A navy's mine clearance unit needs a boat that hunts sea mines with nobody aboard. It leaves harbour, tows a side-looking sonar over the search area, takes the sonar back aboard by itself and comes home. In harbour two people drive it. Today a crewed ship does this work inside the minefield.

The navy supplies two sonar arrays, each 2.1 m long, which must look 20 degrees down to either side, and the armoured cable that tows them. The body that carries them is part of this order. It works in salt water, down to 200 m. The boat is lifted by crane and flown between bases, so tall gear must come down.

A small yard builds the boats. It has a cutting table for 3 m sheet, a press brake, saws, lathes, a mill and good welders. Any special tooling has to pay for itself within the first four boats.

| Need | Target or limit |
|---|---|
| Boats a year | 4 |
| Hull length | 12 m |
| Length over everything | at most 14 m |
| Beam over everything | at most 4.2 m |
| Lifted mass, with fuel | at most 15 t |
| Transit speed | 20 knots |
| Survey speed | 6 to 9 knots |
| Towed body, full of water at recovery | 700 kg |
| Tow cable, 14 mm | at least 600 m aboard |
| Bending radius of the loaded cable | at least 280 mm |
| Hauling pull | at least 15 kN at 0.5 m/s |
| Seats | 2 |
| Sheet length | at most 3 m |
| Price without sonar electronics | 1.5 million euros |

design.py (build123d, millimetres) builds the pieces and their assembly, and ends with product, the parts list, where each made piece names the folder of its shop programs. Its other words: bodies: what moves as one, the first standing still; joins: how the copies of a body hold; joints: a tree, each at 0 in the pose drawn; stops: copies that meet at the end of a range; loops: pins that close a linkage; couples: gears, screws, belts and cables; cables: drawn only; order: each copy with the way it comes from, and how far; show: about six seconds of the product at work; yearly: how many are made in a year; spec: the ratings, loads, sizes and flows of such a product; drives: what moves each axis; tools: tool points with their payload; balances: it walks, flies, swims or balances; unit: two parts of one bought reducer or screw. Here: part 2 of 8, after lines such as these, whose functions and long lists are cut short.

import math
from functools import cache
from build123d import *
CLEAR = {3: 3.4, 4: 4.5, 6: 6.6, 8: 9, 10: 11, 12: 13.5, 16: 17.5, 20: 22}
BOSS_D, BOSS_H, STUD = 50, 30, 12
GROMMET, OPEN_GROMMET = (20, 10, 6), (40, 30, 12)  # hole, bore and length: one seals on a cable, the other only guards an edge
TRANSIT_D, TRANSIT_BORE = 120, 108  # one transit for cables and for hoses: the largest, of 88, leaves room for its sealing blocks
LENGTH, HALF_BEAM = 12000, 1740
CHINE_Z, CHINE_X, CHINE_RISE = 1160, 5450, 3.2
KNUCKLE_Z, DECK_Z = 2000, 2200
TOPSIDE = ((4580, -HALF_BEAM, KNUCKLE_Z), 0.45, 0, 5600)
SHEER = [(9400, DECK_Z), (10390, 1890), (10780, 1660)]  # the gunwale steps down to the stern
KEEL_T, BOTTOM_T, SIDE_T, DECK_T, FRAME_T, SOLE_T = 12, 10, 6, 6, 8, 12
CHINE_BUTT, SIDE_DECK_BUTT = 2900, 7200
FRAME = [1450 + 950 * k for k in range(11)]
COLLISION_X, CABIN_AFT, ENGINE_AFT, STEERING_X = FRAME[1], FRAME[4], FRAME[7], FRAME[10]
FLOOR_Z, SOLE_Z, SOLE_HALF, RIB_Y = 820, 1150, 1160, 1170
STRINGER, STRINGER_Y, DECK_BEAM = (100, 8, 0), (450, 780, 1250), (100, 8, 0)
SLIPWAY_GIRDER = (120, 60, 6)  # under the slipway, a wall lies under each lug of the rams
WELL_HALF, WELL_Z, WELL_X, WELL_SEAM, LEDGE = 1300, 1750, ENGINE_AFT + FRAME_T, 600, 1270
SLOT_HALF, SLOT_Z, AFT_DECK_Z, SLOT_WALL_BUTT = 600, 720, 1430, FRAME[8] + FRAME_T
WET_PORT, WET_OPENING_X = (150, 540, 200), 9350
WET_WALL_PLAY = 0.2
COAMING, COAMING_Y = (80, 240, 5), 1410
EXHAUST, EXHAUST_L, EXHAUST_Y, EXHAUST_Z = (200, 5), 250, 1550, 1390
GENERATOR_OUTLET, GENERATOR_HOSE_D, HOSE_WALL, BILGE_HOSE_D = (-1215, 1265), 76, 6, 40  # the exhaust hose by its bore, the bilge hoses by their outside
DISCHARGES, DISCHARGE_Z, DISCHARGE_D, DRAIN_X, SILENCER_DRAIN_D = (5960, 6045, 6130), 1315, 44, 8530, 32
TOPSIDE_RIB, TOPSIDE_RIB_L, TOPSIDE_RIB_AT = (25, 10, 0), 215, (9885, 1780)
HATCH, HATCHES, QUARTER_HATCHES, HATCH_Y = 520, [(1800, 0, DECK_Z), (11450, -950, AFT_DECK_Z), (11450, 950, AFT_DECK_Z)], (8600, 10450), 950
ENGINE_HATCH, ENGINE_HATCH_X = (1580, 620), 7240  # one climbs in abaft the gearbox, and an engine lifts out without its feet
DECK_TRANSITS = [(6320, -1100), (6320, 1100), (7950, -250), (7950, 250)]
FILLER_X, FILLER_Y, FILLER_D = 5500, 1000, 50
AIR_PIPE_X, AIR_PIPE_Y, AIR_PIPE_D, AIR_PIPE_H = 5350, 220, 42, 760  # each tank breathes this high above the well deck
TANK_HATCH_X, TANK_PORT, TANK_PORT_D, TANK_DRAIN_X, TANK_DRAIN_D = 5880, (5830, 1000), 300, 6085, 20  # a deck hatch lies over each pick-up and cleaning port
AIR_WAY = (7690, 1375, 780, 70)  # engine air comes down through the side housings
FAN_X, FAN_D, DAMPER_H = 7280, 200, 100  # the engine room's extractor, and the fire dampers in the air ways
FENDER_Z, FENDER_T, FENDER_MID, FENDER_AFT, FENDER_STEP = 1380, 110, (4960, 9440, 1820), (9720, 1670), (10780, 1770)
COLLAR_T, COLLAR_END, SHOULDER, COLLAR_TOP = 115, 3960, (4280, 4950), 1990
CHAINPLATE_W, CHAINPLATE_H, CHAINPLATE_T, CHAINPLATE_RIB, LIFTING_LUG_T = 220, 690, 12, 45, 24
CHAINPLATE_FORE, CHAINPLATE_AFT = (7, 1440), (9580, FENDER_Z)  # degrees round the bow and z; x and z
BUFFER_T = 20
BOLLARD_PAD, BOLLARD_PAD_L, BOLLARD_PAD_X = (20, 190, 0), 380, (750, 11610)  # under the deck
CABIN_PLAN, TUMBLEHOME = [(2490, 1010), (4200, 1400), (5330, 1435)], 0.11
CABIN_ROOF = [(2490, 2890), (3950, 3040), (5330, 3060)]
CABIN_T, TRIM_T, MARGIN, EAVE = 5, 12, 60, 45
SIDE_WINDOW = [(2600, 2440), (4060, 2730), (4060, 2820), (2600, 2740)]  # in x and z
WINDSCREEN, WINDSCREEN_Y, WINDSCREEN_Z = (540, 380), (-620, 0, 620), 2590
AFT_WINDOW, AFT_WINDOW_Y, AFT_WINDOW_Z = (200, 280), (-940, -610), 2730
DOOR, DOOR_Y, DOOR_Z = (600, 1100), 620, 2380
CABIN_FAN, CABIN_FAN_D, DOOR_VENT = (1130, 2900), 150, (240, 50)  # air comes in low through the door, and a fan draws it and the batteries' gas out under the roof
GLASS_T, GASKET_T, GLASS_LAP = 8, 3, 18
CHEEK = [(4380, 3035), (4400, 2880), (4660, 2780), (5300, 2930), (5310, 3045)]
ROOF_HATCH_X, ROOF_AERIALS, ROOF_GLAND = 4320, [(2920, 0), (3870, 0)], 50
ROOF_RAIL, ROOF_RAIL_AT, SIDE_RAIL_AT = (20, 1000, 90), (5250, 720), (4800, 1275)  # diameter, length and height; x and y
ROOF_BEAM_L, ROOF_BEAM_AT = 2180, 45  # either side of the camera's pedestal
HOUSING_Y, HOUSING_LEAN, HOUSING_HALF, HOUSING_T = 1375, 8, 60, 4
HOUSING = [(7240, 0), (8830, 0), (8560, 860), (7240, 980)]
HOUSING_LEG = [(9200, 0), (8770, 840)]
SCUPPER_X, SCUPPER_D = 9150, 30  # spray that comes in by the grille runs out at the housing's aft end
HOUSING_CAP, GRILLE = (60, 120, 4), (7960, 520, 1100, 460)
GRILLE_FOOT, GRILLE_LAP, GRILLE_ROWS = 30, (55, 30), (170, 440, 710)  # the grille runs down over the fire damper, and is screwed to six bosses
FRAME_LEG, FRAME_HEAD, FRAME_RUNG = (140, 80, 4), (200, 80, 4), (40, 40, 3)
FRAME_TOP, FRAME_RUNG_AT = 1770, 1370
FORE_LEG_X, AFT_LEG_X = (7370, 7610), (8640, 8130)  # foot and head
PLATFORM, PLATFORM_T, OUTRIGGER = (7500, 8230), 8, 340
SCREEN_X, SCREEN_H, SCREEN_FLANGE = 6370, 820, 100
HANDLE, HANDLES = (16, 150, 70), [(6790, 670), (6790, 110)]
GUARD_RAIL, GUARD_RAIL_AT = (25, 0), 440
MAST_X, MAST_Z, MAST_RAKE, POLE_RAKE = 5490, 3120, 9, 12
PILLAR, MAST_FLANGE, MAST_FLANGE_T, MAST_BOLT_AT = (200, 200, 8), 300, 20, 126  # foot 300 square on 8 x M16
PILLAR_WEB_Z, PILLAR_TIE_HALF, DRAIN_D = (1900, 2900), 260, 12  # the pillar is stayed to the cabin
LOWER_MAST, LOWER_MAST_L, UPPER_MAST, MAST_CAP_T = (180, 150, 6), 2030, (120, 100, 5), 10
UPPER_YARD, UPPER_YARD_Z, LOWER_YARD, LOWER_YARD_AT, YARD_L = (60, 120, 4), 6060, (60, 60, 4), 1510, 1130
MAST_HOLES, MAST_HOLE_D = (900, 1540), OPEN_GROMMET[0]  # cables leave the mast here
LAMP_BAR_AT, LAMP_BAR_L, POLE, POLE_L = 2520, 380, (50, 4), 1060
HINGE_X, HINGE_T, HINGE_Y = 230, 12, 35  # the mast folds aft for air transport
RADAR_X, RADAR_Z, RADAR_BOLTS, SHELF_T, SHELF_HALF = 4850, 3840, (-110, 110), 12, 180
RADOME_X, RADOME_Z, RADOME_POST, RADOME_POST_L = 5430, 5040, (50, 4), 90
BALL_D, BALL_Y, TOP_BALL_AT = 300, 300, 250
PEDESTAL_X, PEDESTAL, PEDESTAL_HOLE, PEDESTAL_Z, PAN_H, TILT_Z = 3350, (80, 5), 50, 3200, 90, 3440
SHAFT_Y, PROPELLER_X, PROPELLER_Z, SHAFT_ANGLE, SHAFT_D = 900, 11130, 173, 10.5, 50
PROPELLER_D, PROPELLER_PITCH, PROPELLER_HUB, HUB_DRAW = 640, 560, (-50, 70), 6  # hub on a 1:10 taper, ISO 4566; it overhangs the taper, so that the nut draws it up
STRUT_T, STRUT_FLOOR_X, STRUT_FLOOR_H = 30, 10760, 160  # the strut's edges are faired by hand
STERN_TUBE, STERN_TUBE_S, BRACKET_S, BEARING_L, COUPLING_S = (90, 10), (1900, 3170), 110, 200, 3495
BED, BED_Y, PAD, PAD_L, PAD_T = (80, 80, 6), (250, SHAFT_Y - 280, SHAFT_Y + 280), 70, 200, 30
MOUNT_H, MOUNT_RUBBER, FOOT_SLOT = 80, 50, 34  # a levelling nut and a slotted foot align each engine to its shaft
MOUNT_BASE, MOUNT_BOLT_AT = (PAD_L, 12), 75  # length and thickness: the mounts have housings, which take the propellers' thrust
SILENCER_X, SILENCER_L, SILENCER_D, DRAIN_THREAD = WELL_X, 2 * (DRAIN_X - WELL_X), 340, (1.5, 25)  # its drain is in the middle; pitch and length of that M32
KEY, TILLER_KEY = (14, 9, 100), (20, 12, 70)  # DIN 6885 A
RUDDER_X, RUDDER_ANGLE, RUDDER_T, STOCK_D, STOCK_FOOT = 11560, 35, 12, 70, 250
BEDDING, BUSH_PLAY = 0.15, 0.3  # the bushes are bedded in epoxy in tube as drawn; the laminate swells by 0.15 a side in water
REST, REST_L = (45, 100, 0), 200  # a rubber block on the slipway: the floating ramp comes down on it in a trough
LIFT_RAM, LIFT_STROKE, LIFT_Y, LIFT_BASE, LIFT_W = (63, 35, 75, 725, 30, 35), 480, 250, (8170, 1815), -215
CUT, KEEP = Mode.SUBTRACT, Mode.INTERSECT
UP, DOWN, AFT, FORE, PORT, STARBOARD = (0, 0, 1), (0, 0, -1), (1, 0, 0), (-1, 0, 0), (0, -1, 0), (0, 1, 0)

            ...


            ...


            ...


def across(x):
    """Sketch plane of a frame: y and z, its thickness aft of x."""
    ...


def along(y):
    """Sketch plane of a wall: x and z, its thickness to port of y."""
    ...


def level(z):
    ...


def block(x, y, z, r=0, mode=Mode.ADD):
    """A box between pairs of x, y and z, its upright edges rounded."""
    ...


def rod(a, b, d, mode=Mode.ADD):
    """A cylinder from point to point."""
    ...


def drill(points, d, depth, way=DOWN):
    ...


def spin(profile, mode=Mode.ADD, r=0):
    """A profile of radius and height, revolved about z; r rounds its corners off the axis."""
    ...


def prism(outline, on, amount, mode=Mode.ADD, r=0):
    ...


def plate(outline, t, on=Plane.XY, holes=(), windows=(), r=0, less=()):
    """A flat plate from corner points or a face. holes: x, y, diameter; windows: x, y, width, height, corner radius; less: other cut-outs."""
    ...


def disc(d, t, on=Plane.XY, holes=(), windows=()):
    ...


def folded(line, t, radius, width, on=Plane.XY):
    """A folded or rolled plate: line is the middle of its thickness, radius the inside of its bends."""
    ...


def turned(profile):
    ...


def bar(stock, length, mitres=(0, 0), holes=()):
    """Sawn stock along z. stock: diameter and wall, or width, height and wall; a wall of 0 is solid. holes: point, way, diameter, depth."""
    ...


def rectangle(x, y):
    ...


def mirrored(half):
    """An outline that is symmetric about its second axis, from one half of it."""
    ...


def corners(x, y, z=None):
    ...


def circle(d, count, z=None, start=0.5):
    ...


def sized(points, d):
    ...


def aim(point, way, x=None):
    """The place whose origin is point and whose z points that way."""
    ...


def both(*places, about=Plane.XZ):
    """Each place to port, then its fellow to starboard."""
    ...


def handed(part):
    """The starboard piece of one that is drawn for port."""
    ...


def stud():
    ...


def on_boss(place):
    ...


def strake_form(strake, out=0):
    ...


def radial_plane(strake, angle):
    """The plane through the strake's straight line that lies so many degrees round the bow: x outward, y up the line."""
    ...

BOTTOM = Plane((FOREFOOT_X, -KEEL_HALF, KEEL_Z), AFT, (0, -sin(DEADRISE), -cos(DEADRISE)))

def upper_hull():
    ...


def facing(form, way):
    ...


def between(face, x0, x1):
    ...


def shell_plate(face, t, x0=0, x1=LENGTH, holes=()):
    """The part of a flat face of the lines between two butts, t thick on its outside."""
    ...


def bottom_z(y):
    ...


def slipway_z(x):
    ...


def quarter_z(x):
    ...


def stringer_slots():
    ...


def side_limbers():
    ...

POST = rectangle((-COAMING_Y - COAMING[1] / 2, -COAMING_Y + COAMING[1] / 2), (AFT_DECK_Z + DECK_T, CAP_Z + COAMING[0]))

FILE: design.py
def skin_fitting(d, wall, inside): return turned([(d / 2 - 4, -inside), (d / 2, -inside), (d / 2, wall), (d / 2 + 16, wall), (d / 2 + 16, wall + 5), (d / 2 - 4, wall + 5)])
def make_generator_outlet(): return skin_fitting(GENERATOR_HOSE_D, BOTTOM_T, 90)
def make_silencer_drain(): return skin_fitting(SILENCER_DRAIN_D, SIDE_T, DRAIN_THREAD[1])
def make_topside_rib(): return bar(TOPSIDE_RIB, TOPSIDE_RIB_L)


def make_anode():
    with BuildPart() as anode:
        block((-200, 200), (-20, 20), (0, 6))  # the strap that is welded on
        block((-150, 150), (-75, 75), (6, 36), 40)
    return anode.part


# ---- Decks
def deck(way, x0, x1, inner):
    """A deck or cap plate from the hull's edge in to the outline inner, drawn in x and y."""
    face = facing(upper_hull(), way)
    with BuildPart(mode=Mode.PRIVATE) as keep:
        prism([(x0, -LENGTH), (x1, -LENGTH), *inner[::-1]], level(0), LENGTH)
    return shell_plate((face & keep.part).faces()[0], DECK_T)


def ledge(way, x0, x1):
    return deck(way, x0, x1, [(x0, -LEDGE), (x1, -LEDGE)])


def square_to(a, b):
    """The upward normal of a slope from a to b, in x and z."""
    return Vector(a[1] - b[1], 0, b[0] - a[0]).normalized()


def slope(a, b):
    return Plane((a[0], 0, a[1]), (b[0] - a[0], 0, b[1] - a[1]), square_to(a, b))


def hatch_cuts(x, y):
    return [(a, b, HATCH, HATCH, 60) for a, b, _ in HATCHES if x[0] < a < x[1] and y[0] < b < y[1]]


def flat_deck(x, y, z, holes=(), windows=()):
    return plate(rectangle(x, y), DECK_T, level(z), [(a, b, TRANSIT_D) for a, b in [*DECK_TRANSITS, (MAST_X, 0)] if x[0] < a < x[1] and y[0] < b < y[1]] + list(holes), hatch_cuts(x, y) + list(windows))


QUARTER, SLIPWAY = slope((WELL_X, WELL_Z), (STEERING_X, AFT_DECK_Z)), slope((WELL_X, WELL_Z), (LENGTH, SLOT_Z))
STEEP = slope(*SHEER[1:])
CAP_X, AFT_DECK_X = SHEER[2][0] + DECK_T * STEEP.z_dir.X, STEERING_X + DECK_T * QUARTER.z_dir.X
SLIPWAY_L = (LENGTH - BOTTOM_T * SLIPWAY.z_dir.X - WELL_X) / SLIPWAY.x_dir.X


def make_foredeck_1(): return plate(level(DECK_Z).to_local_coords(between(facing(upper_hull(), UP), 0, CABIN_PLAN[0][0] + MARGIN)), DECK_T, level(DECK_Z), windows=hatch_cuts((0, CABIN_PLAN[0][0]), (-1, 1)))
def make_margin_deck(): return deck(UP, CABIN_PLAN[0][0] + MARGIN, CABIN_AFT, [(CABIN_PLAN[0][0] + MARGIN, MARGIN - CABIN_PLAN[0][1]), (FRAME[3], -WELL_HALF), (CABIN_AFT, -WELL_HALF)])
def make_side_deck_1(): return deck(UP, CABIN_AFT, SIDE_DECK_BUTT, [(CABIN_AFT, -WELL_HALF), (CABIN_AFT + FRAME_T, -WELL_HALF), (CABIN_AFT + FRAME_T, -LEDGE), (SIDE_DECK_BUTT, -LEDGE)])


def make_side_deck_2():
    x, y, long, wide = AIR_WAY
    with BuildPart() as part:
        add(ledge(UP, SIDE_DECK_BUTT, SHEER[0][0]))
        block((x - long / 2, x + long / 2), (-y - wide / 2, -y + wide / 2), (DECK_Z, DECK_Z + DECK_T), 20, CUT)
    return part.part


def make_gunwale_cap_1(): return ledge(square_to(*SHEER[:2]), SHEER[0][0], SHEER[1][0])
def make_gunwale_cap_2(): return ledge(STEEP.z_dir, SHEER[1][0], SHEER[2][0])
def make_gunwale_cap_3(): return flat_deck((CAP_X, LENGTH), (-HALF_BEAM, -LEDGE), SHEER[2][1])
def make_winch_deck(): return flat_deck((CABIN_AFT, WELL_X), (-WELL_SEAM, WELL_SEAM), WELL_Z, [(FAN_X, 0, FAN_D), *[(AIR_PIPE_X, s * AIR_PIPE_Y, AIR_PIPE_D) for s in (-1, 1)]])
def make_engine_deck(): return flat_deck((CABIN_AFT, WELL_X), (-WELL_HALF, -WELL_SEAM), WELL_Z, [(FILLER_X, -FILLER_Y, FILLER_D)], [(ENGINE_HATCH_X, -HATCH_Y, *ENGINE_HATCH, 60), (TANK_HATCH_X, -HATCH_Y, HATCH, HATCH, 60)])
def down_quarter(x): return (x - WELL_X) / QUARTER.x_dir.X
def make_quarter_deck(): return plate(rectangle((0, down_quarter(STEERING_X)), (-WELL_HALF, -SLOT_HALF)), DECK_T, QUARTER, windows=[(down_quarter(x), -HATCH_Y, HATCH, HATCH, 60) for x in QUARTER_HATCHES])
def make_aft_deck(): return flat_deck((AFT_DECK_X, LENGTH), (-WELL_HALF, -SLOT_HALF), AFT_DECK_Z)
def make_slipway_1(): return plate(rectangle((0, SLIPWAY_L / 2), (SIDE_T - SLOT_HALF, SLOT_HALF - SIDE_T)), BOTTOM_T, SLIPWAY, windows=[((WET_OPENING_X - WELL_X) / SLIPWAY.x_dir.X, 0, HATCH, HATCH, 60)])


SLIPWAY_FALL = math.degrees(math.atan2(SLIPWAY.z_dir.X, SLIPWAY.z_dir.Z))
SLIPWAY_GIRDER_L = (FRAME[8] - WELL_X) / cos(SLIPWAY_FALL)
SLIPWAY_GIRDERS = both(aim((WELL_X, -LIFT_Y, WELL_Z - SLIPWAY_GIRDER[0] / 2 / cos(SLIPWAY_FALL)), SLIPWAY.x_dir, SLIPWAY.z_dir))
RAMP_REST = SLIPWAY.location * Pos(SLIPWAY_L - REST[1] / 2, 0, BOTTOM_T)


def make_slipway_girder(): return bar(SLIPWAY_GIRDER, SLIPWAY_GIRDER_L, (-SLIPWAY_FALL, -SLIPWAY_FALL))
def make_rest_pad(): return bar(REST, REST_L)


def on_quarter(x): return x, max(quarter_z(x) + DECK_T / QUARTER.z_dir.Z * (x < STEERING_X), AFT_DECK_Z + DECK_T)
def on_slipway(x): return x, slipway_z(x) + BOTTOM_T / SLIPWAY.z_dir.Z
def make_slot_wall_1(): return plate([(WELL_X, WELL_Z), (SLOT_WALL_BUTT, slipway_z(SLOT_WALL_BUTT)), on_quarter(SLOT_WALL_BUTT), on_quarter(WELL_X)], SIDE_T, along(SIDE_T - SLOT_HALF))


def make_slot_wall_2():
    """It stands on the bottom, slotted over two frames and the strut floor."""
    foot = bottom_z(SLOT_HALF)
    crossings = [*[(x, FRAME_T, slipway_z(x + FRAME_T) - foot) for x in FRAME[9:]], (STRUT_FLOOR_X, BOTTOM_T, STRUT_FLOOR_H)]
    return plate([(SLOT_WALL_BUTT, foot), (LENGTH, foot), on_quarter(LENGTH), on_quarter(STEERING_X), on_quarter(SLOT_WALL_BUTT)], SIDE_T, along(SIDE_T - SLOT_HALF),
                 windows=[(x + t / 2, foot, t + WET_WALL_PLAY, 2 * high, 0) for x, t, high in crossings])


def make_well_wall_1(): return plate(rectangle((CABIN_AFT + FRAME_T, WELL_X), (WELL_Z + DECK_T, DECK_Z)), SIDE_T, along(SIDE_T - WELL_HALF))
def make_well_wall_2(): return plate([on_quarter(WELL_X), on_quarter(SHEER[1][0]), SHEER[1], SHEER[0], (WELL_X, DECK_Z)], SIDE_T, along(SIDE_T - WELL_HALF))
def make_well_wall_3(): return plate([on_quarter(SHEER[1][0]), on_quarter(AFT_DECK_X), on_quarter(LENGTH), (LENGTH, SHEER[2][1]), SHEER[2], SHEER[1]], SIDE_T, along(SIDE_T - WELL_HALF))


STEEP_ANGLE = math.degrees(math.atan2(STEEP.z_dir.Z, STEEP.z_dir.X))
COAMING_X = SHEER[2][0] + DECK_T / cos(STEEP_ANGLE) - (DECK_T + COAMING[0] / 2) * tan(STEEP_ANGLE)


def make_stern_coaming(): return bar(COAMING, LENGTH - COAMING_X, (-STEEP_ANGLE, 0))


@cache
def make_hatch(long=HATCH, wide=HATCH):
    """Weld-in hatch for a deck opening of this size, 20 less in the clear, with a lid on flush dogs."""
    x, y = long / 2, wide / 2
    with BuildPart() as hatch:
        block((-x - 30, x + 30), (-y - 30, y + 30), (0, 30), 80)
        block((10 - x, x - 10), (10 - y, y - 10), (0, 20), 50, CUT)
        block((-x - 5, x + 5), (-y - 5, y + 5), (30, 45), 60)
        drill(corners((70 - x, x - 70), (0,), 45) if long == wide else corners((150 - x, 0, x - 150), (70 - y, y - 70), 45), 70, 12)
    return hatch.part


@cache
def make_transit():
    r, bore = TRANSIT_D / 2, TRANSIT_BORE / 2
    return turned([(bore, -30), (r, -30), (r, 0), (r + 6, 0), (r + 6, 8), (r, 8), (r, 25), (bore, 25)])


def make_fire_damper():
    """Its blade stands open."""
    x, y = AIR_WAY[2] / 2, AIR_WAY[3] / 2
    with BuildPart() as damper:
        block((-x - 5, x + 5), (-y - 5, y + 5), (0, DAMPER_H))
        block((-x, x), (-y, y), (0, DAMPER_H), mode=CUT)
        block((-x, x), (-2, 2), (DAMPER_H / 2 - y, DAMPER_H / 2 + y))
        block((x + 5, x + 125), (-y, y), (15, DAMPER_H), 8)  # spring-return actuator
    return damper.part


def make_extractor_fan():
    r = FAN_D / 2
    with BuildPart() as fan:
        spin([(r - 5, -90), (r, -90), (r, 0), (r + 18, 0), (r + 18, 8), (r, 8), (r, 300), (r + 18, 300), (r + 12, 325), (0, 340), (0, -60), (40, -60), (40, 300), (r - 5, 300)])
        for k in range(3):
            drill([(0.5 * r * cos(90 + 90 * k), 0.5 * r * sin(90 + 90 * k), 235)], 110, r, (cos(90 + 90 * k), sin(90 + 90 * k), 0))
    return fan.part


HATCH_PLACES = [Pos(x, y, z + DECK_T) for x, y, z in HATCHES] + both(*[QUARTER.location * Pos(down_quarter(x), -HATCH_Y, DECK_T) for x in QUARTER_HATCHES])
DAMPERS = both(Pos(AIR_WAY[0], -AIR_WAY[1], DECK_Z + DECK_T))
BOLLARD = [(0, 0), (45, 0), (45, 10), (33, 40), (33, 92), (50, 105), (50, 115), (40, 120), (0, 120)]


def make_bollard(): return turned(BOLLARD)
def make_bollard_pad(): return bar(BOLLARD_PAD, BOLLARD_PAD_L)


# ---- Fenders and lifting chainplates
def topside_at(angle, z):
    """The radial plane of the bow at this angle, its origin on the plating at height z."""
    p = radial_plane(TOPSIDE, angle)
    return Plane(p.origin + p.x_dir * SIDE_T + p.y_dir * (z - p.origin.Z - p.x_dir.Z * SIDE_T) / p.y_dir.Z, p.x_dir, p.z_dir)


@cache
def collar_form():
    """The D-shaped bow fender, run on past both of its ends."""
    with BuildPart() as form:
        for angle in range(-6, 55, 6):
            low, high = topside_at(angle, FENDER_Z + 1.8 * angle), topside_at(angle, COLLAR_TOP + 0.6 * angle)
            h = (high.origin - low.origin).length
            with BuildSketch(low):
                with BuildLine():
                    Spline((-20, -12), (0.6 * COLLAR_T, 0.1 * h), (0.95 * COLLAR_T, 0.3 * h), (COLLAR_T, 0.55 * h), (0.9 * COLLAR_T, 0.78 * h), (0.55 * COLLAR_T, 0.92 * h), (-20, h + 12))
                    Line((-20, h + 12), (-20, -12))
                make_face()
        loft()
    return form.part


# Plan of each moulded fender, with draft on its ends
BOW_FENDER_PLAN = [(-500, 0), (-500, -2000), (COLLAR_END - 60, -2000), (COLLAR_END + 240, 0)]
SHOULDER_PLAN = [(SHOULDER[0] - 40, -1500), (SHOULDER[0] + 40, -2000), (SHOULDER[1] - 40, -2000), (SHOULDER[1] + 40, -1500)]


def collar(plan):
    with BuildPart() as fender:
        add(collar_form())
        add(strake_form(TOPSIDE, SIDE_T), mode=CUT)
        prism(plan, level(0), 2 * DECK_Z, KEEP)
        split(bisect_by=Plane((SHOULDER[1], -HALF_BEAM - FENDER_T, FENDER_MID[2]), z_dir=(1, -0.2, 0.7)), keep=Keep.BOTTOM)  # the shoulder slopes down to the straight fender
    return fender.part


def make_port_bow_fender(): return collar(BOW_FENDER_PLAN)
def make_starboard_bow_fender(): return handed(make_port_bow_fender())
def make_port_shoulder_fender(): return collar(SHOULDER_PLAN)
def make_starboard_shoulder_fender(): return handed(make_port_shoulder_fender())


def fender_section(top, bottom=FENDER_Z):
    h = (top - bottom) / 2
    return [(0, -h), (FENDER_T - 30, 8 - h), (FENDER_T, 35 - h), (FENDER_T, h - 35), (FENDER_T - 30, h - 8), (0, h)]


def fender(top, length):
    with BuildPart() as part:
        prism(fender_section(top), Plane.XY, length)
    return part.part


def fender_places(x, top):
    return both(aim((x, -HALF_BEAM - SIDE_T, (top + FENDER_Z) / 2), AFT, PORT))


FENDER_TOP = [(0, 0), (FENDER_T - 30, -8), (FENDER_T, -35), (FENDER_T, FENDER_STEP[1] - FENDER_AFT[1] - 35), (FENDER_T - 30, FENDER_STEP[1] - FENDER_AFT[1] - 8), (0, FENDER_STEP[1] - FENDER_AFT[1])]
RISER_L = FENDER_STEP[0] - FENDER_AFT[0]


def make_midship_fender(): return fender(FENDER_MID[2], FENDER_MID[1] - FENDER_MID[0])
def make_quarter_fender(): return fender(FENDER_AFT[1], LENGTH - FENDER_AFT[0])


def make_fender_riser():
    with BuildPart() as part:
        prism(FENDER_TOP, Plane.XY, RISER_L)
    return part.part


def make_stern_buffer():
    out, (post_out, post_in) = -HALF_BEAM - SIDE_T - FENDER_T, (POST[0][0], POST[1][0])
    outline = [(post_in, CHINE_Z), (post_in, POST[2][1]), (post_out, POST[2][1]), (post_out, FENDER_AFT[1]), (out, FENDER_AFT[1]), (out, FENDER_Z), (-HALF_BEAM, FENDER_Z - 60), (-HALF_BEAM, CHINE_Z)]
    return plate(outline, BUFFER_T, across(LENGTH + BOTTOM_T), [(-EXHAUST_Y, EXHAUST_Z, EXHAUST[0] + 4)], r=15)


def chainplate_places():
    fore = topside_at(*CHAINPLATE_FORE)
    return aim(fore.origin, fore.x_dir, Vector(UP).cross(fore.x_dir)), aim((CHAINPLATE_AFT[0], -HALF_BEAM - SIDE_T, CHAINPLATE_AFT[1]), PORT, AFT)


def make_chainplate():
    w = CHAINPLATE_W / 2
    return plate(mirrored([(w - 20, 0), (w - 20, 300), (w, 340), (w - 20, 440), (25, CHAINPLATE_H)]), CHAINPLATE_T, windows=[(0, 160, 36, 180, 17), (0, 520, 36, 90, 17)], r=10)


def make_lifting_lug():
    return plate([(0, 0), (60, 0), (95, 60), (95, 380), (0, 470)], LIFTING_LUG_T, Plane((LIFTING_LUG_T / 2, 10, CHAINPLATE_T), UP, FORE), [(48, 320, 40)])


def make_discharge_guard(): return plate(rectangle((5900, 6190), (1260, 1370)), SIDE_T, along(-HALF_BEAM - SIDE_T), windows=[(x, DISCHARGE_Z, 30, 70, 12) for x in DISCHARGES], r=10)


# ---- Cabin
FOOT_Z = DECK_Z + DECK_T


def cabin_side(k):
    (x0, y0), (x1, y1) = CABIN_PLAN[k:k + 2]
    run = Vector(x1 - x0, y0 - y1, 0)
    return Plane((x0, -y0, FOOT_Z), run, run.cross(Vector(0, TUMBLEHOME, 1)))


def roof_plane(k):
    return slope(*CABIN_ROOF[k:k + 2])


@cache
def cabin_form():
    with BuildPart() as form:
        prism([(CABIN_ROOF[0][0], FOOT_Z), (CABIN_ROOF[2][0], FOOT_Z), *CABIN_ROOF[::-1]], along(HALF_BEAM), 2 * HALF_BEAM)
        for k in (0, 1):
            split(bisect_by=cabin_side(k), keep=Keep.BOTTOM)
        split(bisect_by=Plane.XZ)
        mirror(about=Plane.XZ)
    return form.part


def onto(plane, points):
    """Points of the side view, in the coordinates of a side wall."""
    return [tuple(plane.to_local_coords(plane.intersect(Axis((x, 0, z), STARBOARD))))[:2] for x, z in points]


def cabin_face(on):
    return on.to_local_coords(facing(cabin_form(), on.z_dir))


def pane_shape(outline, grow):
    with BuildSketch(mode=Mode.PRIVATE) as shape:
        Polygon(*outline, align=None)
        fillet(shape.vertices(), 20)
        if grow:
            offset(amount=grow)
    return shape.sketch


def centred(size):
    return rectangle((-size[0] / 2, size[0] / 2), (-size[1] / 2, size[1] / 2))


def gasket(outline): return plate(pane_shape(outline, GLASS_LAP + 12), GASKET_T, less=[pane_shape(outline, 0)])
def pane(outline): return plate(pane_shape(outline, GLASS_LAP), GLASS_T, level(GASKET_T))


FRONT = Plane((CABIN_PLAN[0][0], 0, 0), PORT, FORE)
SIDE_PANE = cabin_side(0).offset(CABIN_T).location
WINDSCREENS = [FRONT.offset(CABIN_T).location * Pos(y, WINDSCREEN_Z) for y in WINDSCREEN_Y]
AFT_PANES = [across(CABIN_AFT + FRAME_T).location * Pos(y, AFT_WINDOW_Z) for y in AFT_WINDOW_Y]


def make_cabin_front(): return plate(cabin_face(FRONT), CABIN_T, FRONT, windows=[(y, WINDSCREEN_Z, *WINDSCREEN, 20) for y in WINDSCREEN_Y])
def make_cabin_side_1(): return plate(cabin_face(cabin_side(0)), CABIN_T, cabin_side(0), less=[pane_shape(onto(cabin_side(0), SIDE_WINDOW), 0)])
def make_cabin_side_2(): return plate(cabin_face(cabin_side(1)), CABIN_T, cabin_side(1))
def make_roof_1(): return plate(cabin_face(roof_plane(0)), DECK_T, roof_plane(0), [(up_roof(PEDESTAL_X), 0, GROMMET[0]), *[(up_roof(x), y + ROOF_GLAND, GROMMET[0]) for x, y in ROOF_AERIALS]])
def make_roof_2(): return plate(cabin_face(roof_plane(1)), DECK_T, roof_plane(1), windows=[(up_roof(ROOF_HATCH_X), 0, HATCH, HATCH, 60)])
def make_roof_beam(): return bar(DECK_BEAM, ROOF_BEAM_L)
def make_roof_cheek(): return plate(onto(cabin_side(1), CHEEK), TRIM_T, cabin_side(1).offset(CABIN_T), r=15)
def make_side_gasket(): return gasket(onto(cabin_side(0), SIDE_WINDOW))
def make_side_pane(): return pane(onto(cabin_side(0), SIDE_WINDOW))
def make_windscreen_gasket(): return gasket(centred(WINDSCREEN))
def make_windscreen(): return pane(centred(WINDSCREEN))
def make_aft_gasket(): return gasket(centred(AFT_WINDOW))
def make_aft_pane(): return pane(centred(AFT_WINDOW))


def make_eave():
    """The dark edge of the roof, which throws the rain clear of the side window."""
    (x0, z0), (x1, z1) = CABIN_ROOF[:2]
    x2 = CABIN_PLAN[1][0]
    return plate(onto(cabin_side(0), [(x0, z0 - EAVE), (x1, z1 - EAVE), (x2, z1 - EAVE), (x2, z1 + 10), (x1, z1 + 10), (x0, z0 + 10)]), TRIM_T, cabin_side(0).offset(CABIN_T))


def make_cabin_back():
    with BuildSketch() as outline:
        add(across(CABIN_AFT).to_local_coords((cabin_form() & across(CABIN_AFT)).faces()[0]))
        Polygon(*rectangle((-WELL_HALF, WELL_HALF), (WELL_Z + DECK_T, FOOT_Z)), align=None)
    return plate(outline.sketch, FRAME_T, across(CABIN_AFT), [(*CABIN_FAN, CABIN_FAN_D)], [(y, AFT_WINDOW_Z, *AFT_WINDOW, 20) for y in AFT_WINDOW_Y] + [(DOOR_Y, DOOR_Z, *DOOR, 80)])


def make_cabin_fan():
    """In a louvred sleeve."""
    r = CABIN_FAN_D / 2
    with BuildPart() as fan:
        with Locations(*[Location((x, 0, 25), (0, -40, 0)) for x in (-45, -15, 15, 45)]):
            Box(2, CABIN_FAN_D, 45)
        rod((0, 0, 0), (0, 0, 45), CABIN_FAN_D, KEEP)
        spin([(r - 4, -80), (r, -80), (r, 0), (r + 25, 0), (r + 25, 6), (r + 3, 6), (r + 3, 45), (r - 4, 45)])
        rod((0, 0, -80), (0, 0, -25), 55)
        block((2 - r, r - 2), (-3, 3), (-80, -70))
    return fan.part


CABIN_FAN_PLACE = aim((CABIN_AFT + FRAME_T, *CABIN_FAN), AFT, UP)


def make_cabin_door():
    """Weathertight door in its weld-in frame."""
    w, h = DOOR[0] / 2, DOOR[1] / 2
    with BuildPart() as door:
        block((-w - 40, w + 40), (-h - 40, h + 40), (0, 25), 110)
        block((-w, w), (-h, h), (0, 19), 80, CUT)
        block((-w - 10, w + 10), (-h - 10, h + 10), (25, 40), 90)
        block((-w + 50, -w + 190), (-15, 15), (40, 80), 10)
        half, foot = DOOR_VENT[0] / 2, 250 - h
        block((-half - 4, half + 4), (foot, foot + 3 * DOOR_VENT[1] + 4), (40, 44 + DOOR_VENT[1]))  # the vent's hood, open downward
        block((-half, half), (foot, foot + 3 * DOOR_VENT[1]), (40, 40 + DOOR_VENT[1]), mode=CUT)
        block((-half, half), (foot + 2 * DOOR_VENT[1], foot + 3 * DOOR_VENT[1]), (0, 40), mode=CUT)
        for y in (-h + 200, h - 200):
            rod((w + 20, y - 50, 38), (w + 20, y + 50, 38), 30)
    return door.part


def up_roof(x):
    k = x > CABIN_ROOF[1][0]
    return (x - CABIN_ROOF[k][0]) / roof_plane(k).x_dir.X


def on_roof(x, y=0):
    return roof_plane(x > CABIN_ROOF[1][0]).location * Pos(up_roof(x), y, DECK_T)


# ---- Side housings, their frames and the winch screens
LEAN = Plane((0, -HOUSING_Y, FOOT_Z), AFT, (0, -cos(HOUSING_LEAN), sin(HOUSING_LEAN))).location
OUTER, INNER = HOUSING_HALF - HOUSING_T, -HOUSING_HALF


def meet(a, b, c, d):
    """Where the line through a and b crosses the one through c and d."""
    u, v = Vector(b) - Vector(a), Vector(d) - Vector(c)
    return tuple(Vector(a) + u * (Vector(c) - Vector(a)).cross(v).Z / u.cross(v).Z)[:2]


def beside(line, by):
    """The line moved to its left."""
    a, b = map(Vector, line)
    left = Vector(UP).cross(b - a).normalized() * by
    return tuple(a + left)[:2], tuple(b + left)[:2]


def height(y): return (0, y), (1, y)
def upright(x): return (x, 0), (x, 1)


def member(line, start, end):
    """Place, length and mitres of a bar on this centre line that is cut along two other lines."""
    a, b = Vector(meet(*line, *start)), Vector(meet(*line, *end))
    way = (b - a).normalized()
    side = Vector(UP).cross(way)
    cuts = [Vector(q) - Vector(p) for p, q in (start, end)]
    return aim(a, way, side), (b - a).length, tuple(math.degrees(math.atan(c.dot(way) / c.dot(side))) for c in cuts)


def housing_side(fore, aft, z):
    """A side plate between two edges, from the deck up to the cap."""
    foot, top = height(-z * tan(HOUSING_LEAN)), (HOUSING[3], HOUSING[2])
    return [meet(*fore, *foot), meet(*aft, *foot), meet(*aft, *top), meet(*fore, *top)]


HOUSING_FORE, HOUSING_AFT = upright(HOUSING[0][0]), HOUSING[1:3]
CAP_LINE = beside((HOUSING[3], HOUSING[2]), HOUSING_CAP[0] / 2)
CAP_TOP = beside(CAP_LINE, HOUSING_CAP[0] / 2)
FORE_LEG, AFT_LEG = ((FORE_LEG_X[0], 1030), (FORE_LEG_X[1], FRAME_TOP)), ((AFT_LEG_X[0], 910), (AFT_LEG_X[1], FRAME_TOP))
INSIDE_LEGS = beside(FORE_LEG, -FRAME_LEG[0] / 2), beside(AFT_LEG, FRAME_LEG[0] / 2)
MEMBERS = {"cap": member(CAP_LINE, HOUSING_FORE, HOUSING_LEG), "fore": member(FORE_LEG, CAP_TOP, height(FRAME_TOP)), "aft": member(AFT_LEG, CAP_TOP, height(FRAME_TOP)),
           "head": member(height(FRAME_TOP - FRAME_HEAD[0] / 2), *INSIDE_LEGS), "rung": member(height(FRAME_RUNG_AT), *INSIDE_LEGS)}
PLATFORM_AT = (LEAN * Pos(0, FRAME_TOP, FRAME_LEG[1] / 2)).position
GRILLE_TOP = GRILLE[1] + GRILLE[3] / 2

GRILLE_HOLES = sized(corners([GRILLE[0] + s * (GRILLE[2] - GRILLE_LAP[0]) / 2 for s in (-1, 1)], GRILLE_ROWS), CLEAR[STUD])
GRILLE_BOSSES = both(*[LEAN * Pos(x, y, INNER + HOUSING_T) for x, y, _ in GRILLE_HOLES])
GRILLE_SCREWS = both(*[LEAN * aim((x, y, INNER - HOUSING_T), DOWN, AFT) for x, y, _ in GRILLE_HOLES])


def end_strip(top, x=0):
    """The strip that closes a housing or a screen, its foot cut to the deck."""
    return plate([(OUTER, -OUTER * tan(HOUSING_LEAN)), (OUTER, top), (-OUTER, top), (-OUTER, OUTER * tan(HOUSING_LEAN))], HOUSING_T, Plane((x + HOUSING_T, 0, 0), UP, FORE))


def make_housing_outside(): return plate(housing_side(HOUSING_FORE, HOUSING_AFT, OUTER), HOUSING_T, level(OUTER))
def make_housing_inside(): return plate(housing_side(HOUSING_FORE, HOUSING_AFT, INNER), HOUSING_T, level(INNER), GRILLE_HOLES, [(GRILLE[0], (GRILLE_FOOT + GRILLE_TOP) / 2, GRILLE[2] - 2 * GRILLE_LAP[0], GRILLE_TOP - GRILLE_FOOT - 2 * GRILLE_LAP[1], 30)])
def make_housing_front(): return end_strip(HOUSING[3][1] - 0.4, HOUSING[0][0])
def make_leg_outside(): return plate(housing_side(HOUSING_AFT, HOUSING_LEG, OUTER), HOUSING_T, level(OUTER))
def make_leg_inside(): return plate(housing_side(HOUSING_AFT, HOUSING_LEG, INNER), HOUSING_T, level(INNER), [(SCUPPER_X, -INNER * tan(HOUSING_LEAN), SCUPPER_D)])
def make_housing_cap(): return bar(HOUSING_CAP, *MEMBERS["cap"][1:])
def make_frame_fore_leg(): return bar(FRAME_LEG, *MEMBERS["fore"][1:])
def make_frame_aft_leg(): return bar(FRAME_LEG, *MEMBERS["aft"][1:])
def make_frame_head(): return bar(FRAME_HEAD, *MEMBERS["head"][1:])
def make_frame_rung(): return bar(FRAME_RUNG, *MEMBERS["rung"][1:])
def make_frame_platform(): return plate(rectangle(PLATFORM, (PLATFORM_AT.Y - 20, PLATFORM_AT.Y + 110)), PLATFORM_T, level(PLATFORM_AT.Z), r=20)
def make_outrigger(): return plate(rectangle((PLATFORM[0] - OUTRIGGER, PLATFORM[0]), (-PLATFORM_AT.Y - 85, -PLATFORM_AT.Y - 5)), PLATFORM_T, level(PLATFORM_AT.Z))


def make_leg_back():
    run = Vector(HOUSING_LEG[1]) - Vector(HOUSING_LEG[0])
    drop, top = HOUSING_HALF * tan(HOUSING_LEAN) * run.length / run.Y, (Vector(meet(*HOUSING_LEG, *CAP_TOP)) - Vector(HOUSING_LEG[0])).length
    return plate([(-drop, HOUSING_HALF), (top, HOUSING_HALF), (top, -HOUSING_HALF), (drop, -HOUSING_HALF)], HOUSING_T, Plane(HOUSING_LEG[0], run, run.cross(Vector(UP))))


def make_air_grille():
    x, y, w, h = GRILLE
    return plate(rectangle((x - w / 2, x + w / 2), (GRILLE_FOOT, GRILLE_TOP)), HOUSING_T, level(INNER - HOUSING_T), GRILLE_HOLES, [(x + 80 * k, y, 40, h - 100, 18) for k in range(-6, 7)], r=20)


def make_winch_screen():
    z = HOUSING_HALF - HOUSING_T / 2
    return folded([(z, -OUTER * tan(HOUSING_LEAN)), (z, SCREEN_H), (z - SCREEN_FLANGE, SCREEN_H)], HOUSING_T, 8, HOUSING[0][0] - SCREEN_X, Plane((HOUSING[0][0], 0, 0), UP, FORE))


def make_screen_end(): return end_strip(SCREEN_H - 12, SCREEN_X)


def handle(d, long, high):
    with BuildPart() as part:
        with BuildLine(Plane.XZ):
            FilletPolyline((-long / 2, 0), (-long / 2, high), (long / 2, high), (long / 2, 0), radius=2 * d)
        with BuildSketch():
            with Locations((-long / 2, 0)):
                Circle(d / 2)
        sweep()
    return part.part


def make_grab_handle(): return handle(*HANDLE)
def make_roof_rail(): return handle(*ROOF_RAIL)


GUARD_RAIL_L = SCREEN_X - CABIN_AFT - FRAME_T


def make_guard_rail(): return bar(GUARD_RAIL, GUARD_RAIL_L)


# ---- Mast and sensors
MAST = Location((MAST_X, 0, MAST_Z), (0, MAST_RAKE, 0))
MAST_BOLTS = [p for p in corners(*[(-MAST_BOLT_AT, 0, MAST_BOLT_AT)] * 2) if any(p)]
MAST_JOINT = MAST_Z - MAST_FLANGE_T
PILLAR_L = MAST_JOINT - MAST_FLANGE_T - WELL_Z - DECK_T
PILLAR_GAP = (CABIN_AFT + FRAME_T, MAST_X - PILLAR[0] / 2)
UPPER_MAST_AT = LOWER_MAST_L + MAST_CAP_T
UPPER_MAST_L = (UPPER_YARD_Z - UPPER_YARD[0] / 2 - MAST_Z) / cos(MAST_RAKE) - UPPER_MAST_AT
TOP_HOLE = UPPER_MAST_AT + UPPER_MAST_L - 80
YARD_X = MAST_X + (UPPER_MAST_AT + UPPER_MAST_L) * sin(MAST_RAKE)
POLE_PLACE = Location((YARD_X, 0, UPPER_YARD_Z + UPPER_YARD[0] / 2), (0, POLE_RAKE, 0))
HINGE_PIN = (MAST_X + HINGE_X, MAST_JOINT)


def mast_front(z):
    return MAST_X + (z - MAST_Z) * tan(MAST_RAKE) - LOWER_MAST[0] / 2 / cos(MAST_RAKE)


def make_mast_pillar(): return bar(PILLAR, PILLAR_L, holes=[((PILLAR[0] / 2, 0, DRAIN_D), FORE, DRAIN_D, PILLAR[2])])
def make_pillar_web(): return plate(rectangle(PILLAR_GAP, PILLAR_WEB_Z), FRAME_T, along(FRAME_T - PILLAR[1] / 2))
def make_pillar_tie(): return plate([(PILLAR_GAP[0], -PILLAR_TIE_HALF), (PILLAR_GAP[1], -PILLAR[1] / 2), (PILLAR_GAP[1], PILLAR[1] / 2), (PILLAR_GAP[0], PILLAR_TIE_HALF)], FRAME_T, level(PILLAR_WEB_Z[1]))
def make_pillar_flange(): return plate(centred((MAST_FLANGE, MAST_FLANGE)), MAST_FLANGE_T, holes=sized(MAST_BOLTS, CLEAR[16]) + [(0, 0, TRANSIT_D)], r=15)
def make_mast_flange(): return plate(centred((MAST_FLANGE, MAST_FLANGE)), MAST_FLANGE_T, holes=sized(MAST_BOLTS, 16) + [(0, 0, TRANSIT_D)], r=15)
def make_lower_mast(): return bar(LOWER_MAST, LOWER_MAST_L, (MAST_RAKE, 0), [((-LOWER_MAST[0] / 2, 0, z), AFT, MAST_HOLE_D, LOWER_MAST[2]) for z in MAST_HOLES])
def make_upper_mast(): return bar(UPPER_MAST, UPPER_MAST_L, (0, MAST_RAKE), [((-UPPER_MAST[0] / 2, 0, TOP_HOLE - UPPER_MAST_AT), AFT, MAST_HOLE_D, UPPER_MAST[2])])
def make_mast_cap(): return plate(rectangle((-LOWER_MAST[0] / 2, TOP_BALL_AT + 40), (-LOWER_MAST[1] / 2, LOWER_MAST[1] / 2)), MAST_CAP_T, holes=[(0, 0, 70)], r=8)
def make_upper_yard(): return bar(UPPER_YARD, YARD_L)
def make_lower_yard(): return bar(LOWER_YARD, YARD_L)
def make_lamp_bar(): return bar(LOWER_YARD, LAMP_BAR_L)
def make_top_pole(): return bar(POLE, POLE_L, (POLE_RAKE, POLE_RAKE))
def make_radome_post(): return bar(RADOME_POST, RADOME_POST_L)


def make_mast_hinge():
    edge = MAST_FLANGE / 2 - HINGE_X
    return plate([(edge, 0), (edge + 30, -40), (40, -40), (40, 40), (edge, 40)], HINGE_T, along(HINGE_T / 2), [(0, 0, CLEAR[16])])


def shelf(z, x, holes=()):
    root = mast_front(z - SHELF_T)
    return plate([(x, -SHELF_HALF), (root - 250, -SHELF_HALF), (root, -100), (root, 100), (root - 250, SHELF_HALF), (x, SHELF_HALF)], SHELF_T, level(z - SHELF_T), holes)


def make_radar_shelf(): return shelf(RADAR_Z, RADAR_X - SHELF_HALF, sized(corners([RADAR_X + x for x in RADAR_BOLTS], RADAR_BOLTS), CLEAR[10]))
def make_radome_shelf(): return shelf(RADOME_Z, RADOME_X - 130)


def make_shelf_bracket():
    top, foot = RADAR_Z - SHELF_T, MAST_Z + 60
    return plate([(RADAR_X + 160, top), (RADAR_X + 300, top - 260), (RADAR_X + 260, foot), (mast_front(foot) + 100, foot), (mast_front(top) + 100, top)], SIDE_T, along(-LOWER_MAST[1] / 2))


def make_radome_bracket():
    top = RADOME_Z - SHELF_T
    return plate([(RADOME_X + 40, top), (mast_front(top - 330), top - 330), (mast_front(top), top)], SIDE_T, along(-40))


def journal(at, way, d, long, play=0, mode=Mode.ADD):
    """The shaft of a bought unit and the shoulder that its bearings hold; with play, the room for it in the case."""
    at, way = Vector(at), Vector(way)
    rod(at - way * play, at + way * (long + play), d + 2 * play, mode)
    rod(at + way * (long * 0.6 - play), at + way * (long + play), d * 1.3 + 2 * play, mode)


def make_radar_pedestal():
    with BuildPart() as pedestal:
        spin([(0, 0), (170, 0), (170, 60), (215, 120), (215, 260), (120, 350), (70, 390), (0, 390)], r=20)
        journal((0, 0, 390), DOWN, 60, 150, 0.05, CUT)
        drill(corners(RADAR_BOLTS, RADAR_BOLTS, 0), 10, 32, UP)
    return pedestal.part


def make_radar_array():
    with BuildPart() as array:
        prism(rectangle((-55, 55), (410, 500)), across(-570), 1140, r=30)
        spin([(0, 390), (30, 390), (30, 391), (50, 391), (50, 412), (0, 412)])
        journal((0, 0, 390), DOWN, 60, 150)
    return array.part


def fitting(profile, r=0):
    """A round aerial or lamp on its M12 stud."""
    with BuildPart() as part:
        spin([(0, 0), *profile, (0, profile[-1][1])], r=r)
        stud()
    return part.part


def make_thermal_camera(): return fitting([(60, 0), (60, 70), (118, 80), (118, 500), (90, 535)], 4)
def make_radome(): return fitting([(230, 0), (295, 40), (295, 95), (230, 160), (110, 195)], 40)
def make_whip_aerial(): return fitting([(22, 0), (22, 70), (9, 110), (6, 600)])
def make_stub_aerial(): return fitting([(28, 0), (22, 110), (10, 150), (8, 360)])
def make_satellite_aerial(): return fitting([(25, 0), (75, 20), (75, 45), (40, 70)], 8)
def make_lamp(): return fitting([(38, 0), (38, 15), (32, 15), (32, 65), (38, 65), (38, 75), (20, 85)])
def make_beacon(): return fitting([(22, 0), (22, 110), (60, 130), (60, 180), (40, 200), (55, 230), (45, 275)], 6)


def make_day_shape():
    with BuildPart() as ball:
        with Locations((0, 0, BALL_D / 2 + 5)):
            Sphere(BALL_D / 2)
        rod((0, 0, 0), (0, 0, 20), 40)
        stud()
    return ball.part


def make_wind_sensor():
    with BuildPart() as sensor:
        block((-25, 90), (-20, 20), (0, 30), 15)
        rod((70, 0, 30), (70, 0, 220), 16)
        stud()
    return sensor.part


def make_horn():
    with BuildPart() as horn:
        rod((0, 0, 0), (0, 0, 160), 50)
        rod((40, 0, 190), (-50, 0, 190), 110)
        with Locations(aim((-50, 0, 190), FORE)):
            Cone(30, 75, 140, align=(Align.CENTER, Align.CENTER, Align.MIN))
        stud()
    return horn.part


def make_ensign():
    with BuildPart() as ensign:
        rod((0, 0, 0), (0, 0, 560), 16)
        prism([(0, 550), (160, 420), (420, 330), (370, 130), (150, 200), (0, 300)], along(1), 2)
        stud()
    return ensign.part


def make_floodlight():
    with BuildPart() as lamp:
        rod((0, 0, 0), (0, 0, 15), 30)
        block((-50, 50), (-45, 45), (15, 85), 15)
        stud()
    return lamp.part


def make_transponder():
    with BuildPart() as case:
        rod((0, 0, 0), (0, 0, 12), 40)
        rod((-110, 0, 40), (110, 0, 40), 70)
        stud()
    return case.part


PEDESTAL_FOOT = on_roof(PEDESTAL_X).position
ROOF_PITCH = math.degrees(math.asin(roof_plane(0).x_dir.Z))
PEDESTAL_L = PEDESTAL_Z - SHELF_T - PEDESTAL_FOOT.Z
PAN_BOLTS = circle(150, 4)
CAMERA = Pos(PEDESTAL_FOOT.X, 0, PEDESTAL_Z)


def make_camera_pedestal(): return bar(PEDESTAL, PEDESTAL_L, (ROOF_PITCH, 0))
def make_pedestal_cap(): return disc(190, SHELF_T, holes=sized(PAN_BOLTS, CLEAR[8]) + [(0, 0, PEDESTAL_HOLE)])


def make_pan_base():
    with BuildPart() as base:
        spin([(0, 0), (90, 0), (90, 25), (65, 35), (65, PAN_H), (0, PAN_H)])
        journal((0, 0, PAN_H), DOWN, 50, 60, 0.05, CUT)
        drill([(*p, 0) for p in PAN_BOLTS], 8, 20, UP)
    return base.part


def make_pan_head():
    z = TILT_Z - PEDESTAL_Z
    with BuildPart() as head:
        block((-80, 80), (-100, 100), (PAN_H + 1, z + 130), 30)
        block((-70, 70), (-90, 90), (z + 130, z + 330), 20)  # acoustic hailer
        rod((0, 0, PAN_H), (0, 0, PAN_H + 1), 50)
        journal((0, 0, PAN_H), DOWN, 50, 60)
        rod((0, -100, z), (0, 100, z), 50.1, CUT)
    return head.part


def make_tilt_head():
    with BuildPart() as head:
        rod((0, -101, 0), (0, 101, 0), 50)
        prism(rectangle((-140, 110), (-100, 100)), along(-100.5), 310, r=20)  # day camera and searchlight
        prism(rectangle((-110, 90), (-85, 85)), along(380), 279.5, r=40)  # thermal camera
        drill([(-140, -180, 0), (-140, -330, 0)], 110, 15, AFT)
        drill([(-110, 240, 0)], 80, 15, AFT)
    return head.part


YARD_TOP = MAST * Pos((LOWER_MAST[0] + LOWER_YARD[0]) / 2, 0, LOWER_YARD_AT + LOWER_YARD[0] / 2)
LAMP_BAR = MAST * Pos(-(UPPER_MAST[0] + LOWER_YARD[0]) / 2, 0, LAMP_BAR_AT)
YARD_END = YARD_L / 2 - 35


def on_platform(x, side):
    return Pos(x, side * (-PLATFORM_AT.Y - 45), PLATFORM_AT.Z + PLATFORM_T)


def on_aft_leg():
    """The outer face of the port frame's aft leg, at the rung."""
    return LEAN * aim(meet(*beside(AFT_LEG, -FRAME_LEG[0] / 2), *height(FRAME_RUNG_AT)), (Vector(AFT_LEG[1]) - Vector(AFT_LEG[0])).cross(Vector(UP)), UP)


# Where each fitting's boss is welded
FITTINGS = {
    "Thermal camera": [aim((RADAR_X, 0, RADAR_Z - SHELF_T), DOWN)],
    "Radome": [Pos(RADOME_X, 0, RADOME_Z + RADOME_POST_L)],
    "Horn": [aim((RADOME_X - 70, 0, RADOME_Z - SHELF_T), DOWN, AFT)],
    "Whip aerial": [*[Pos(YARD_X, s * YARD_END, UPPER_YARD_Z + UPPER_YARD[0] / 2) for s in (-1, 1)], aim((YARD_X + 20, -YARD_END, UPPER_YARD_Z - UPPER_YARD[0] / 2), DOWN)],
    "Lamp": [*[YARD_TOP * Pos(0, s * YARD_END, 0) for s in (-1, 1)], LAMP_BAR * Pos(0, LAMP_BAR_L / 2 - 35, LOWER_YARD[0] / 2), aim((YARD_X, YARD_END, UPPER_YARD_Z - UPPER_YARD[0] / 2), DOWN)],
    "Day shape": [*[YARD_TOP * Pos(0, s * BALL_Y, 0) for s in (-1, 1)], MAST * Pos(TOP_BALL_AT, 0, UPPER_MAST_AT)],
    "Wind sensor": [Pos((POLE_PLACE * Pos(0, 0, POLE_L)).position)],
    "Satellite aerial": [*[on_roof(*p) for p in ROOF_AERIALS], on_platform(8130, -1), on_platform(7560, 1), on_platform(8060, 1)],
    "Stub aerial": [on_platform(PLATFORM[0] - OUTRIGGER + 50, 1)],
    "Beacon": [on_platform(7600, -1)],
    "Ensign": [on_platform(7720, -1)],
    "Floodlight": [on_aft_leg()],
}


def fitted(name):
    return [on_boss(at) for at in FITTINGS[name]]


MAST_GROMMETS = [MAST * aim((-stock[0] / 2, 0, z), FORE) for stock, z in [*[(LOWER_MAST, z) for z in MAST_HOLES], (UPPER_MAST, TOP_HOLE)]]
MAST_FOOT_BOLTS = [aim((MAST_X + x, y, MAST_JOINT - MAST_FLANGE_T), DOWN) for x, y in MAST_BOLTS]
HINGE_HALF = HINGE_Y + 1.5 * HINGE_T
HINGE_BOLT, HINGE_NUT = [aim((HINGE_PIN[0], -HINGE_HALF, HINGE_PIN[1]), PORT)], [aim((HINGE_PIN[0], HINGE_HALF, HINGE_PIN[1]), STARBOARD)]
RADAR_SCREWS = [aim((RADAR_X + x, y, RADAR_Z - SHELF_T), DOWN) for x, y in corners(RADAR_BOLTS, RADAR_BOLTS)]
PAN_SCREWS = [CAMERA * aim((*p, -SHELF_T), DOWN) for p in PAN_BOLTS]


# ---- Engines, shafts and propellers
SHAFT_AXIS = Axis((PROPELLER_X, -SHAFT_Y, PROPELLER_Z), (-cos(SHAFT_ANGLE), 0, sin(SHAFT_ANGLE)))
RUDDER_AXIS = Axis((RUDDER_X, -SHAFT_Y, 0), UP)
BED_Z = FLOOR_Z + BED[0]
BED_L = ENGINE_AFT - CABIN_AFT - FRAME_T
FOOT_UNDER = BED_Z + PAD_T + MOUNT_H
COUPLING_BOLTS = circle(155, 4)


def shaft_z(x):
    return PROPELLER_Z + (PROPELLER_X - x) * tan(SHAFT_ANGLE)


def on_shaft(s):
    """Both shaft lines at s: z forward along the shaft, x up."""
    return both(aim(SHAFT_AXIS.position + SHAFT_AXIS.direction * s, SHAFT_AXIS.direction, (sin(SHAFT_ANGLE), 0, cos(SHAFT_ANGLE))))


def keyway(r, z, key=KEY, mode=CUT):
    """A parallel key on the +x side of a shaft of radius r, its middle at z."""
    with BuildSketch(across(r - 0.6 * key[1]), mode=Mode.PRIVATE) as slot:
        with Locations((0, z)):
            SlotOverall(key[2], key[0], rotation=90)
    extrude(slot.sketch, key[1], AFT, mode=mode)


def hub_keyway(r, z, key=KEY):
    block((0, r + 0.4 * key[1] + 0.2), (-key[0] / 2, key[0] / 2), z, mode=CUT)


@cache
def make_key(key=KEY):
    with BuildPart() as part:
        keyway(0, 0, key, Mode.ADD)
    return part.part


def make_engine_bed(): return bar(BED, BED_L)


def make_bed_pad():
    """Tapped for a mount's two bolts, and between them for a foot of the power unit."""
    return bar((PAD_T, PAD, 0), PAD_L, holes=[((PAD_T / 2, 0, PAD_L / 2 + at), FORE, d, PAD_T) for at, d in ((-MOUNT_BOLT_AT, 16), (0, 20), (MOUNT_BOLT_AT, 16))])


def make_stern_tube(): return bar(STERN_TUBE, STERN_TUBE_S[1] - STERN_TUBE_S[0])
def make_bracket_boss(): return bar(STERN_TUBE, BEARING_L)
def make_shaft_bearing(): return turned(rectangle((SHAFT_D / 2 + 0.1, STERN_TUBE[0] / 2 - STERN_TUBE[1] - BEDDING), (0, BEARING_L)))


def make_bracket_strut():
    """It stands square to the bottom plating, in line with the shaft."""
    on = Plane(SHAFT_AXIS.position, SHAFT_AXIS.direction, BOTTOM.z_dir.cross(SHAFT_AXIS.direction))
    top = lambda s: (s, (BOTTOM.offset(BOTTOM_T).origin - on.origin - on.x_dir * s).dot(BOTTOM.z_dir) / on.y_dir.dot(BOTTOM.z_dir))
    aft, fore, r = BRACKET_S + 10, BRACKET_S + BEARING_L - 10, STERN_TUBE[0] / 2
    return plate([(aft, r), (fore, r), top(fore + 160), top(aft + 70)], STRUT_T, on.offset(-STRUT_T / 2))


def make_strut_floor():
    """It stands over the strut, from stringer to stringer."""
    ends = (STRINGER[1] / 2 - STRINGER_Y[2], -STRINGER[1] / 2 - STRINGER_Y[0])
    outline = [*[(y, bottom_z(y)) for y in ends], *[(y, bottom_z(y) + STRUT_FLOOR_H) for y in ends[::-1]]]
    return plate(outline, BOTTOM_T, across(STRUT_FLOOR_X), side_limbers()[:1], stringer_slots()[2:3])


def make_shaft_seal():
    r = STERN_TUBE[0] / 2
    with BuildPart() as seal:
        spin([(r, -40), (r + 8, -40), (r + 8, 20), (r + 15, 30), (r + 8, 40), (r + 15, 50), (r + 8, 60), (r, 100), (SHAFT_D / 2 + 0.05, 100), (SHAFT_D / 2 + 0.05, 0), (r, 0)])
        rod((r, 0, SEAL_FEED[2]), SEAL_FEED, 12)  # the engine's sea water cools the seal and runs on through the tube's bearing
        drill([SEAL_FEED], 8, SEAL_FEED[0] - SHAFT_D / 2 + 2, FORE)
        drill([(SHAFT_D / 2 + 5, 0, 0)], 8, SEAL_FEED[2], UP)
    return seal.part


def taper(s): return SHAFT_D / 2 - (PROPELLER_HUB[1] - s) / 20, s


SEAL_FEED, TAPER_END = (90, 0, 12), PROPELLER_HUB[0] + HUB_DRAW
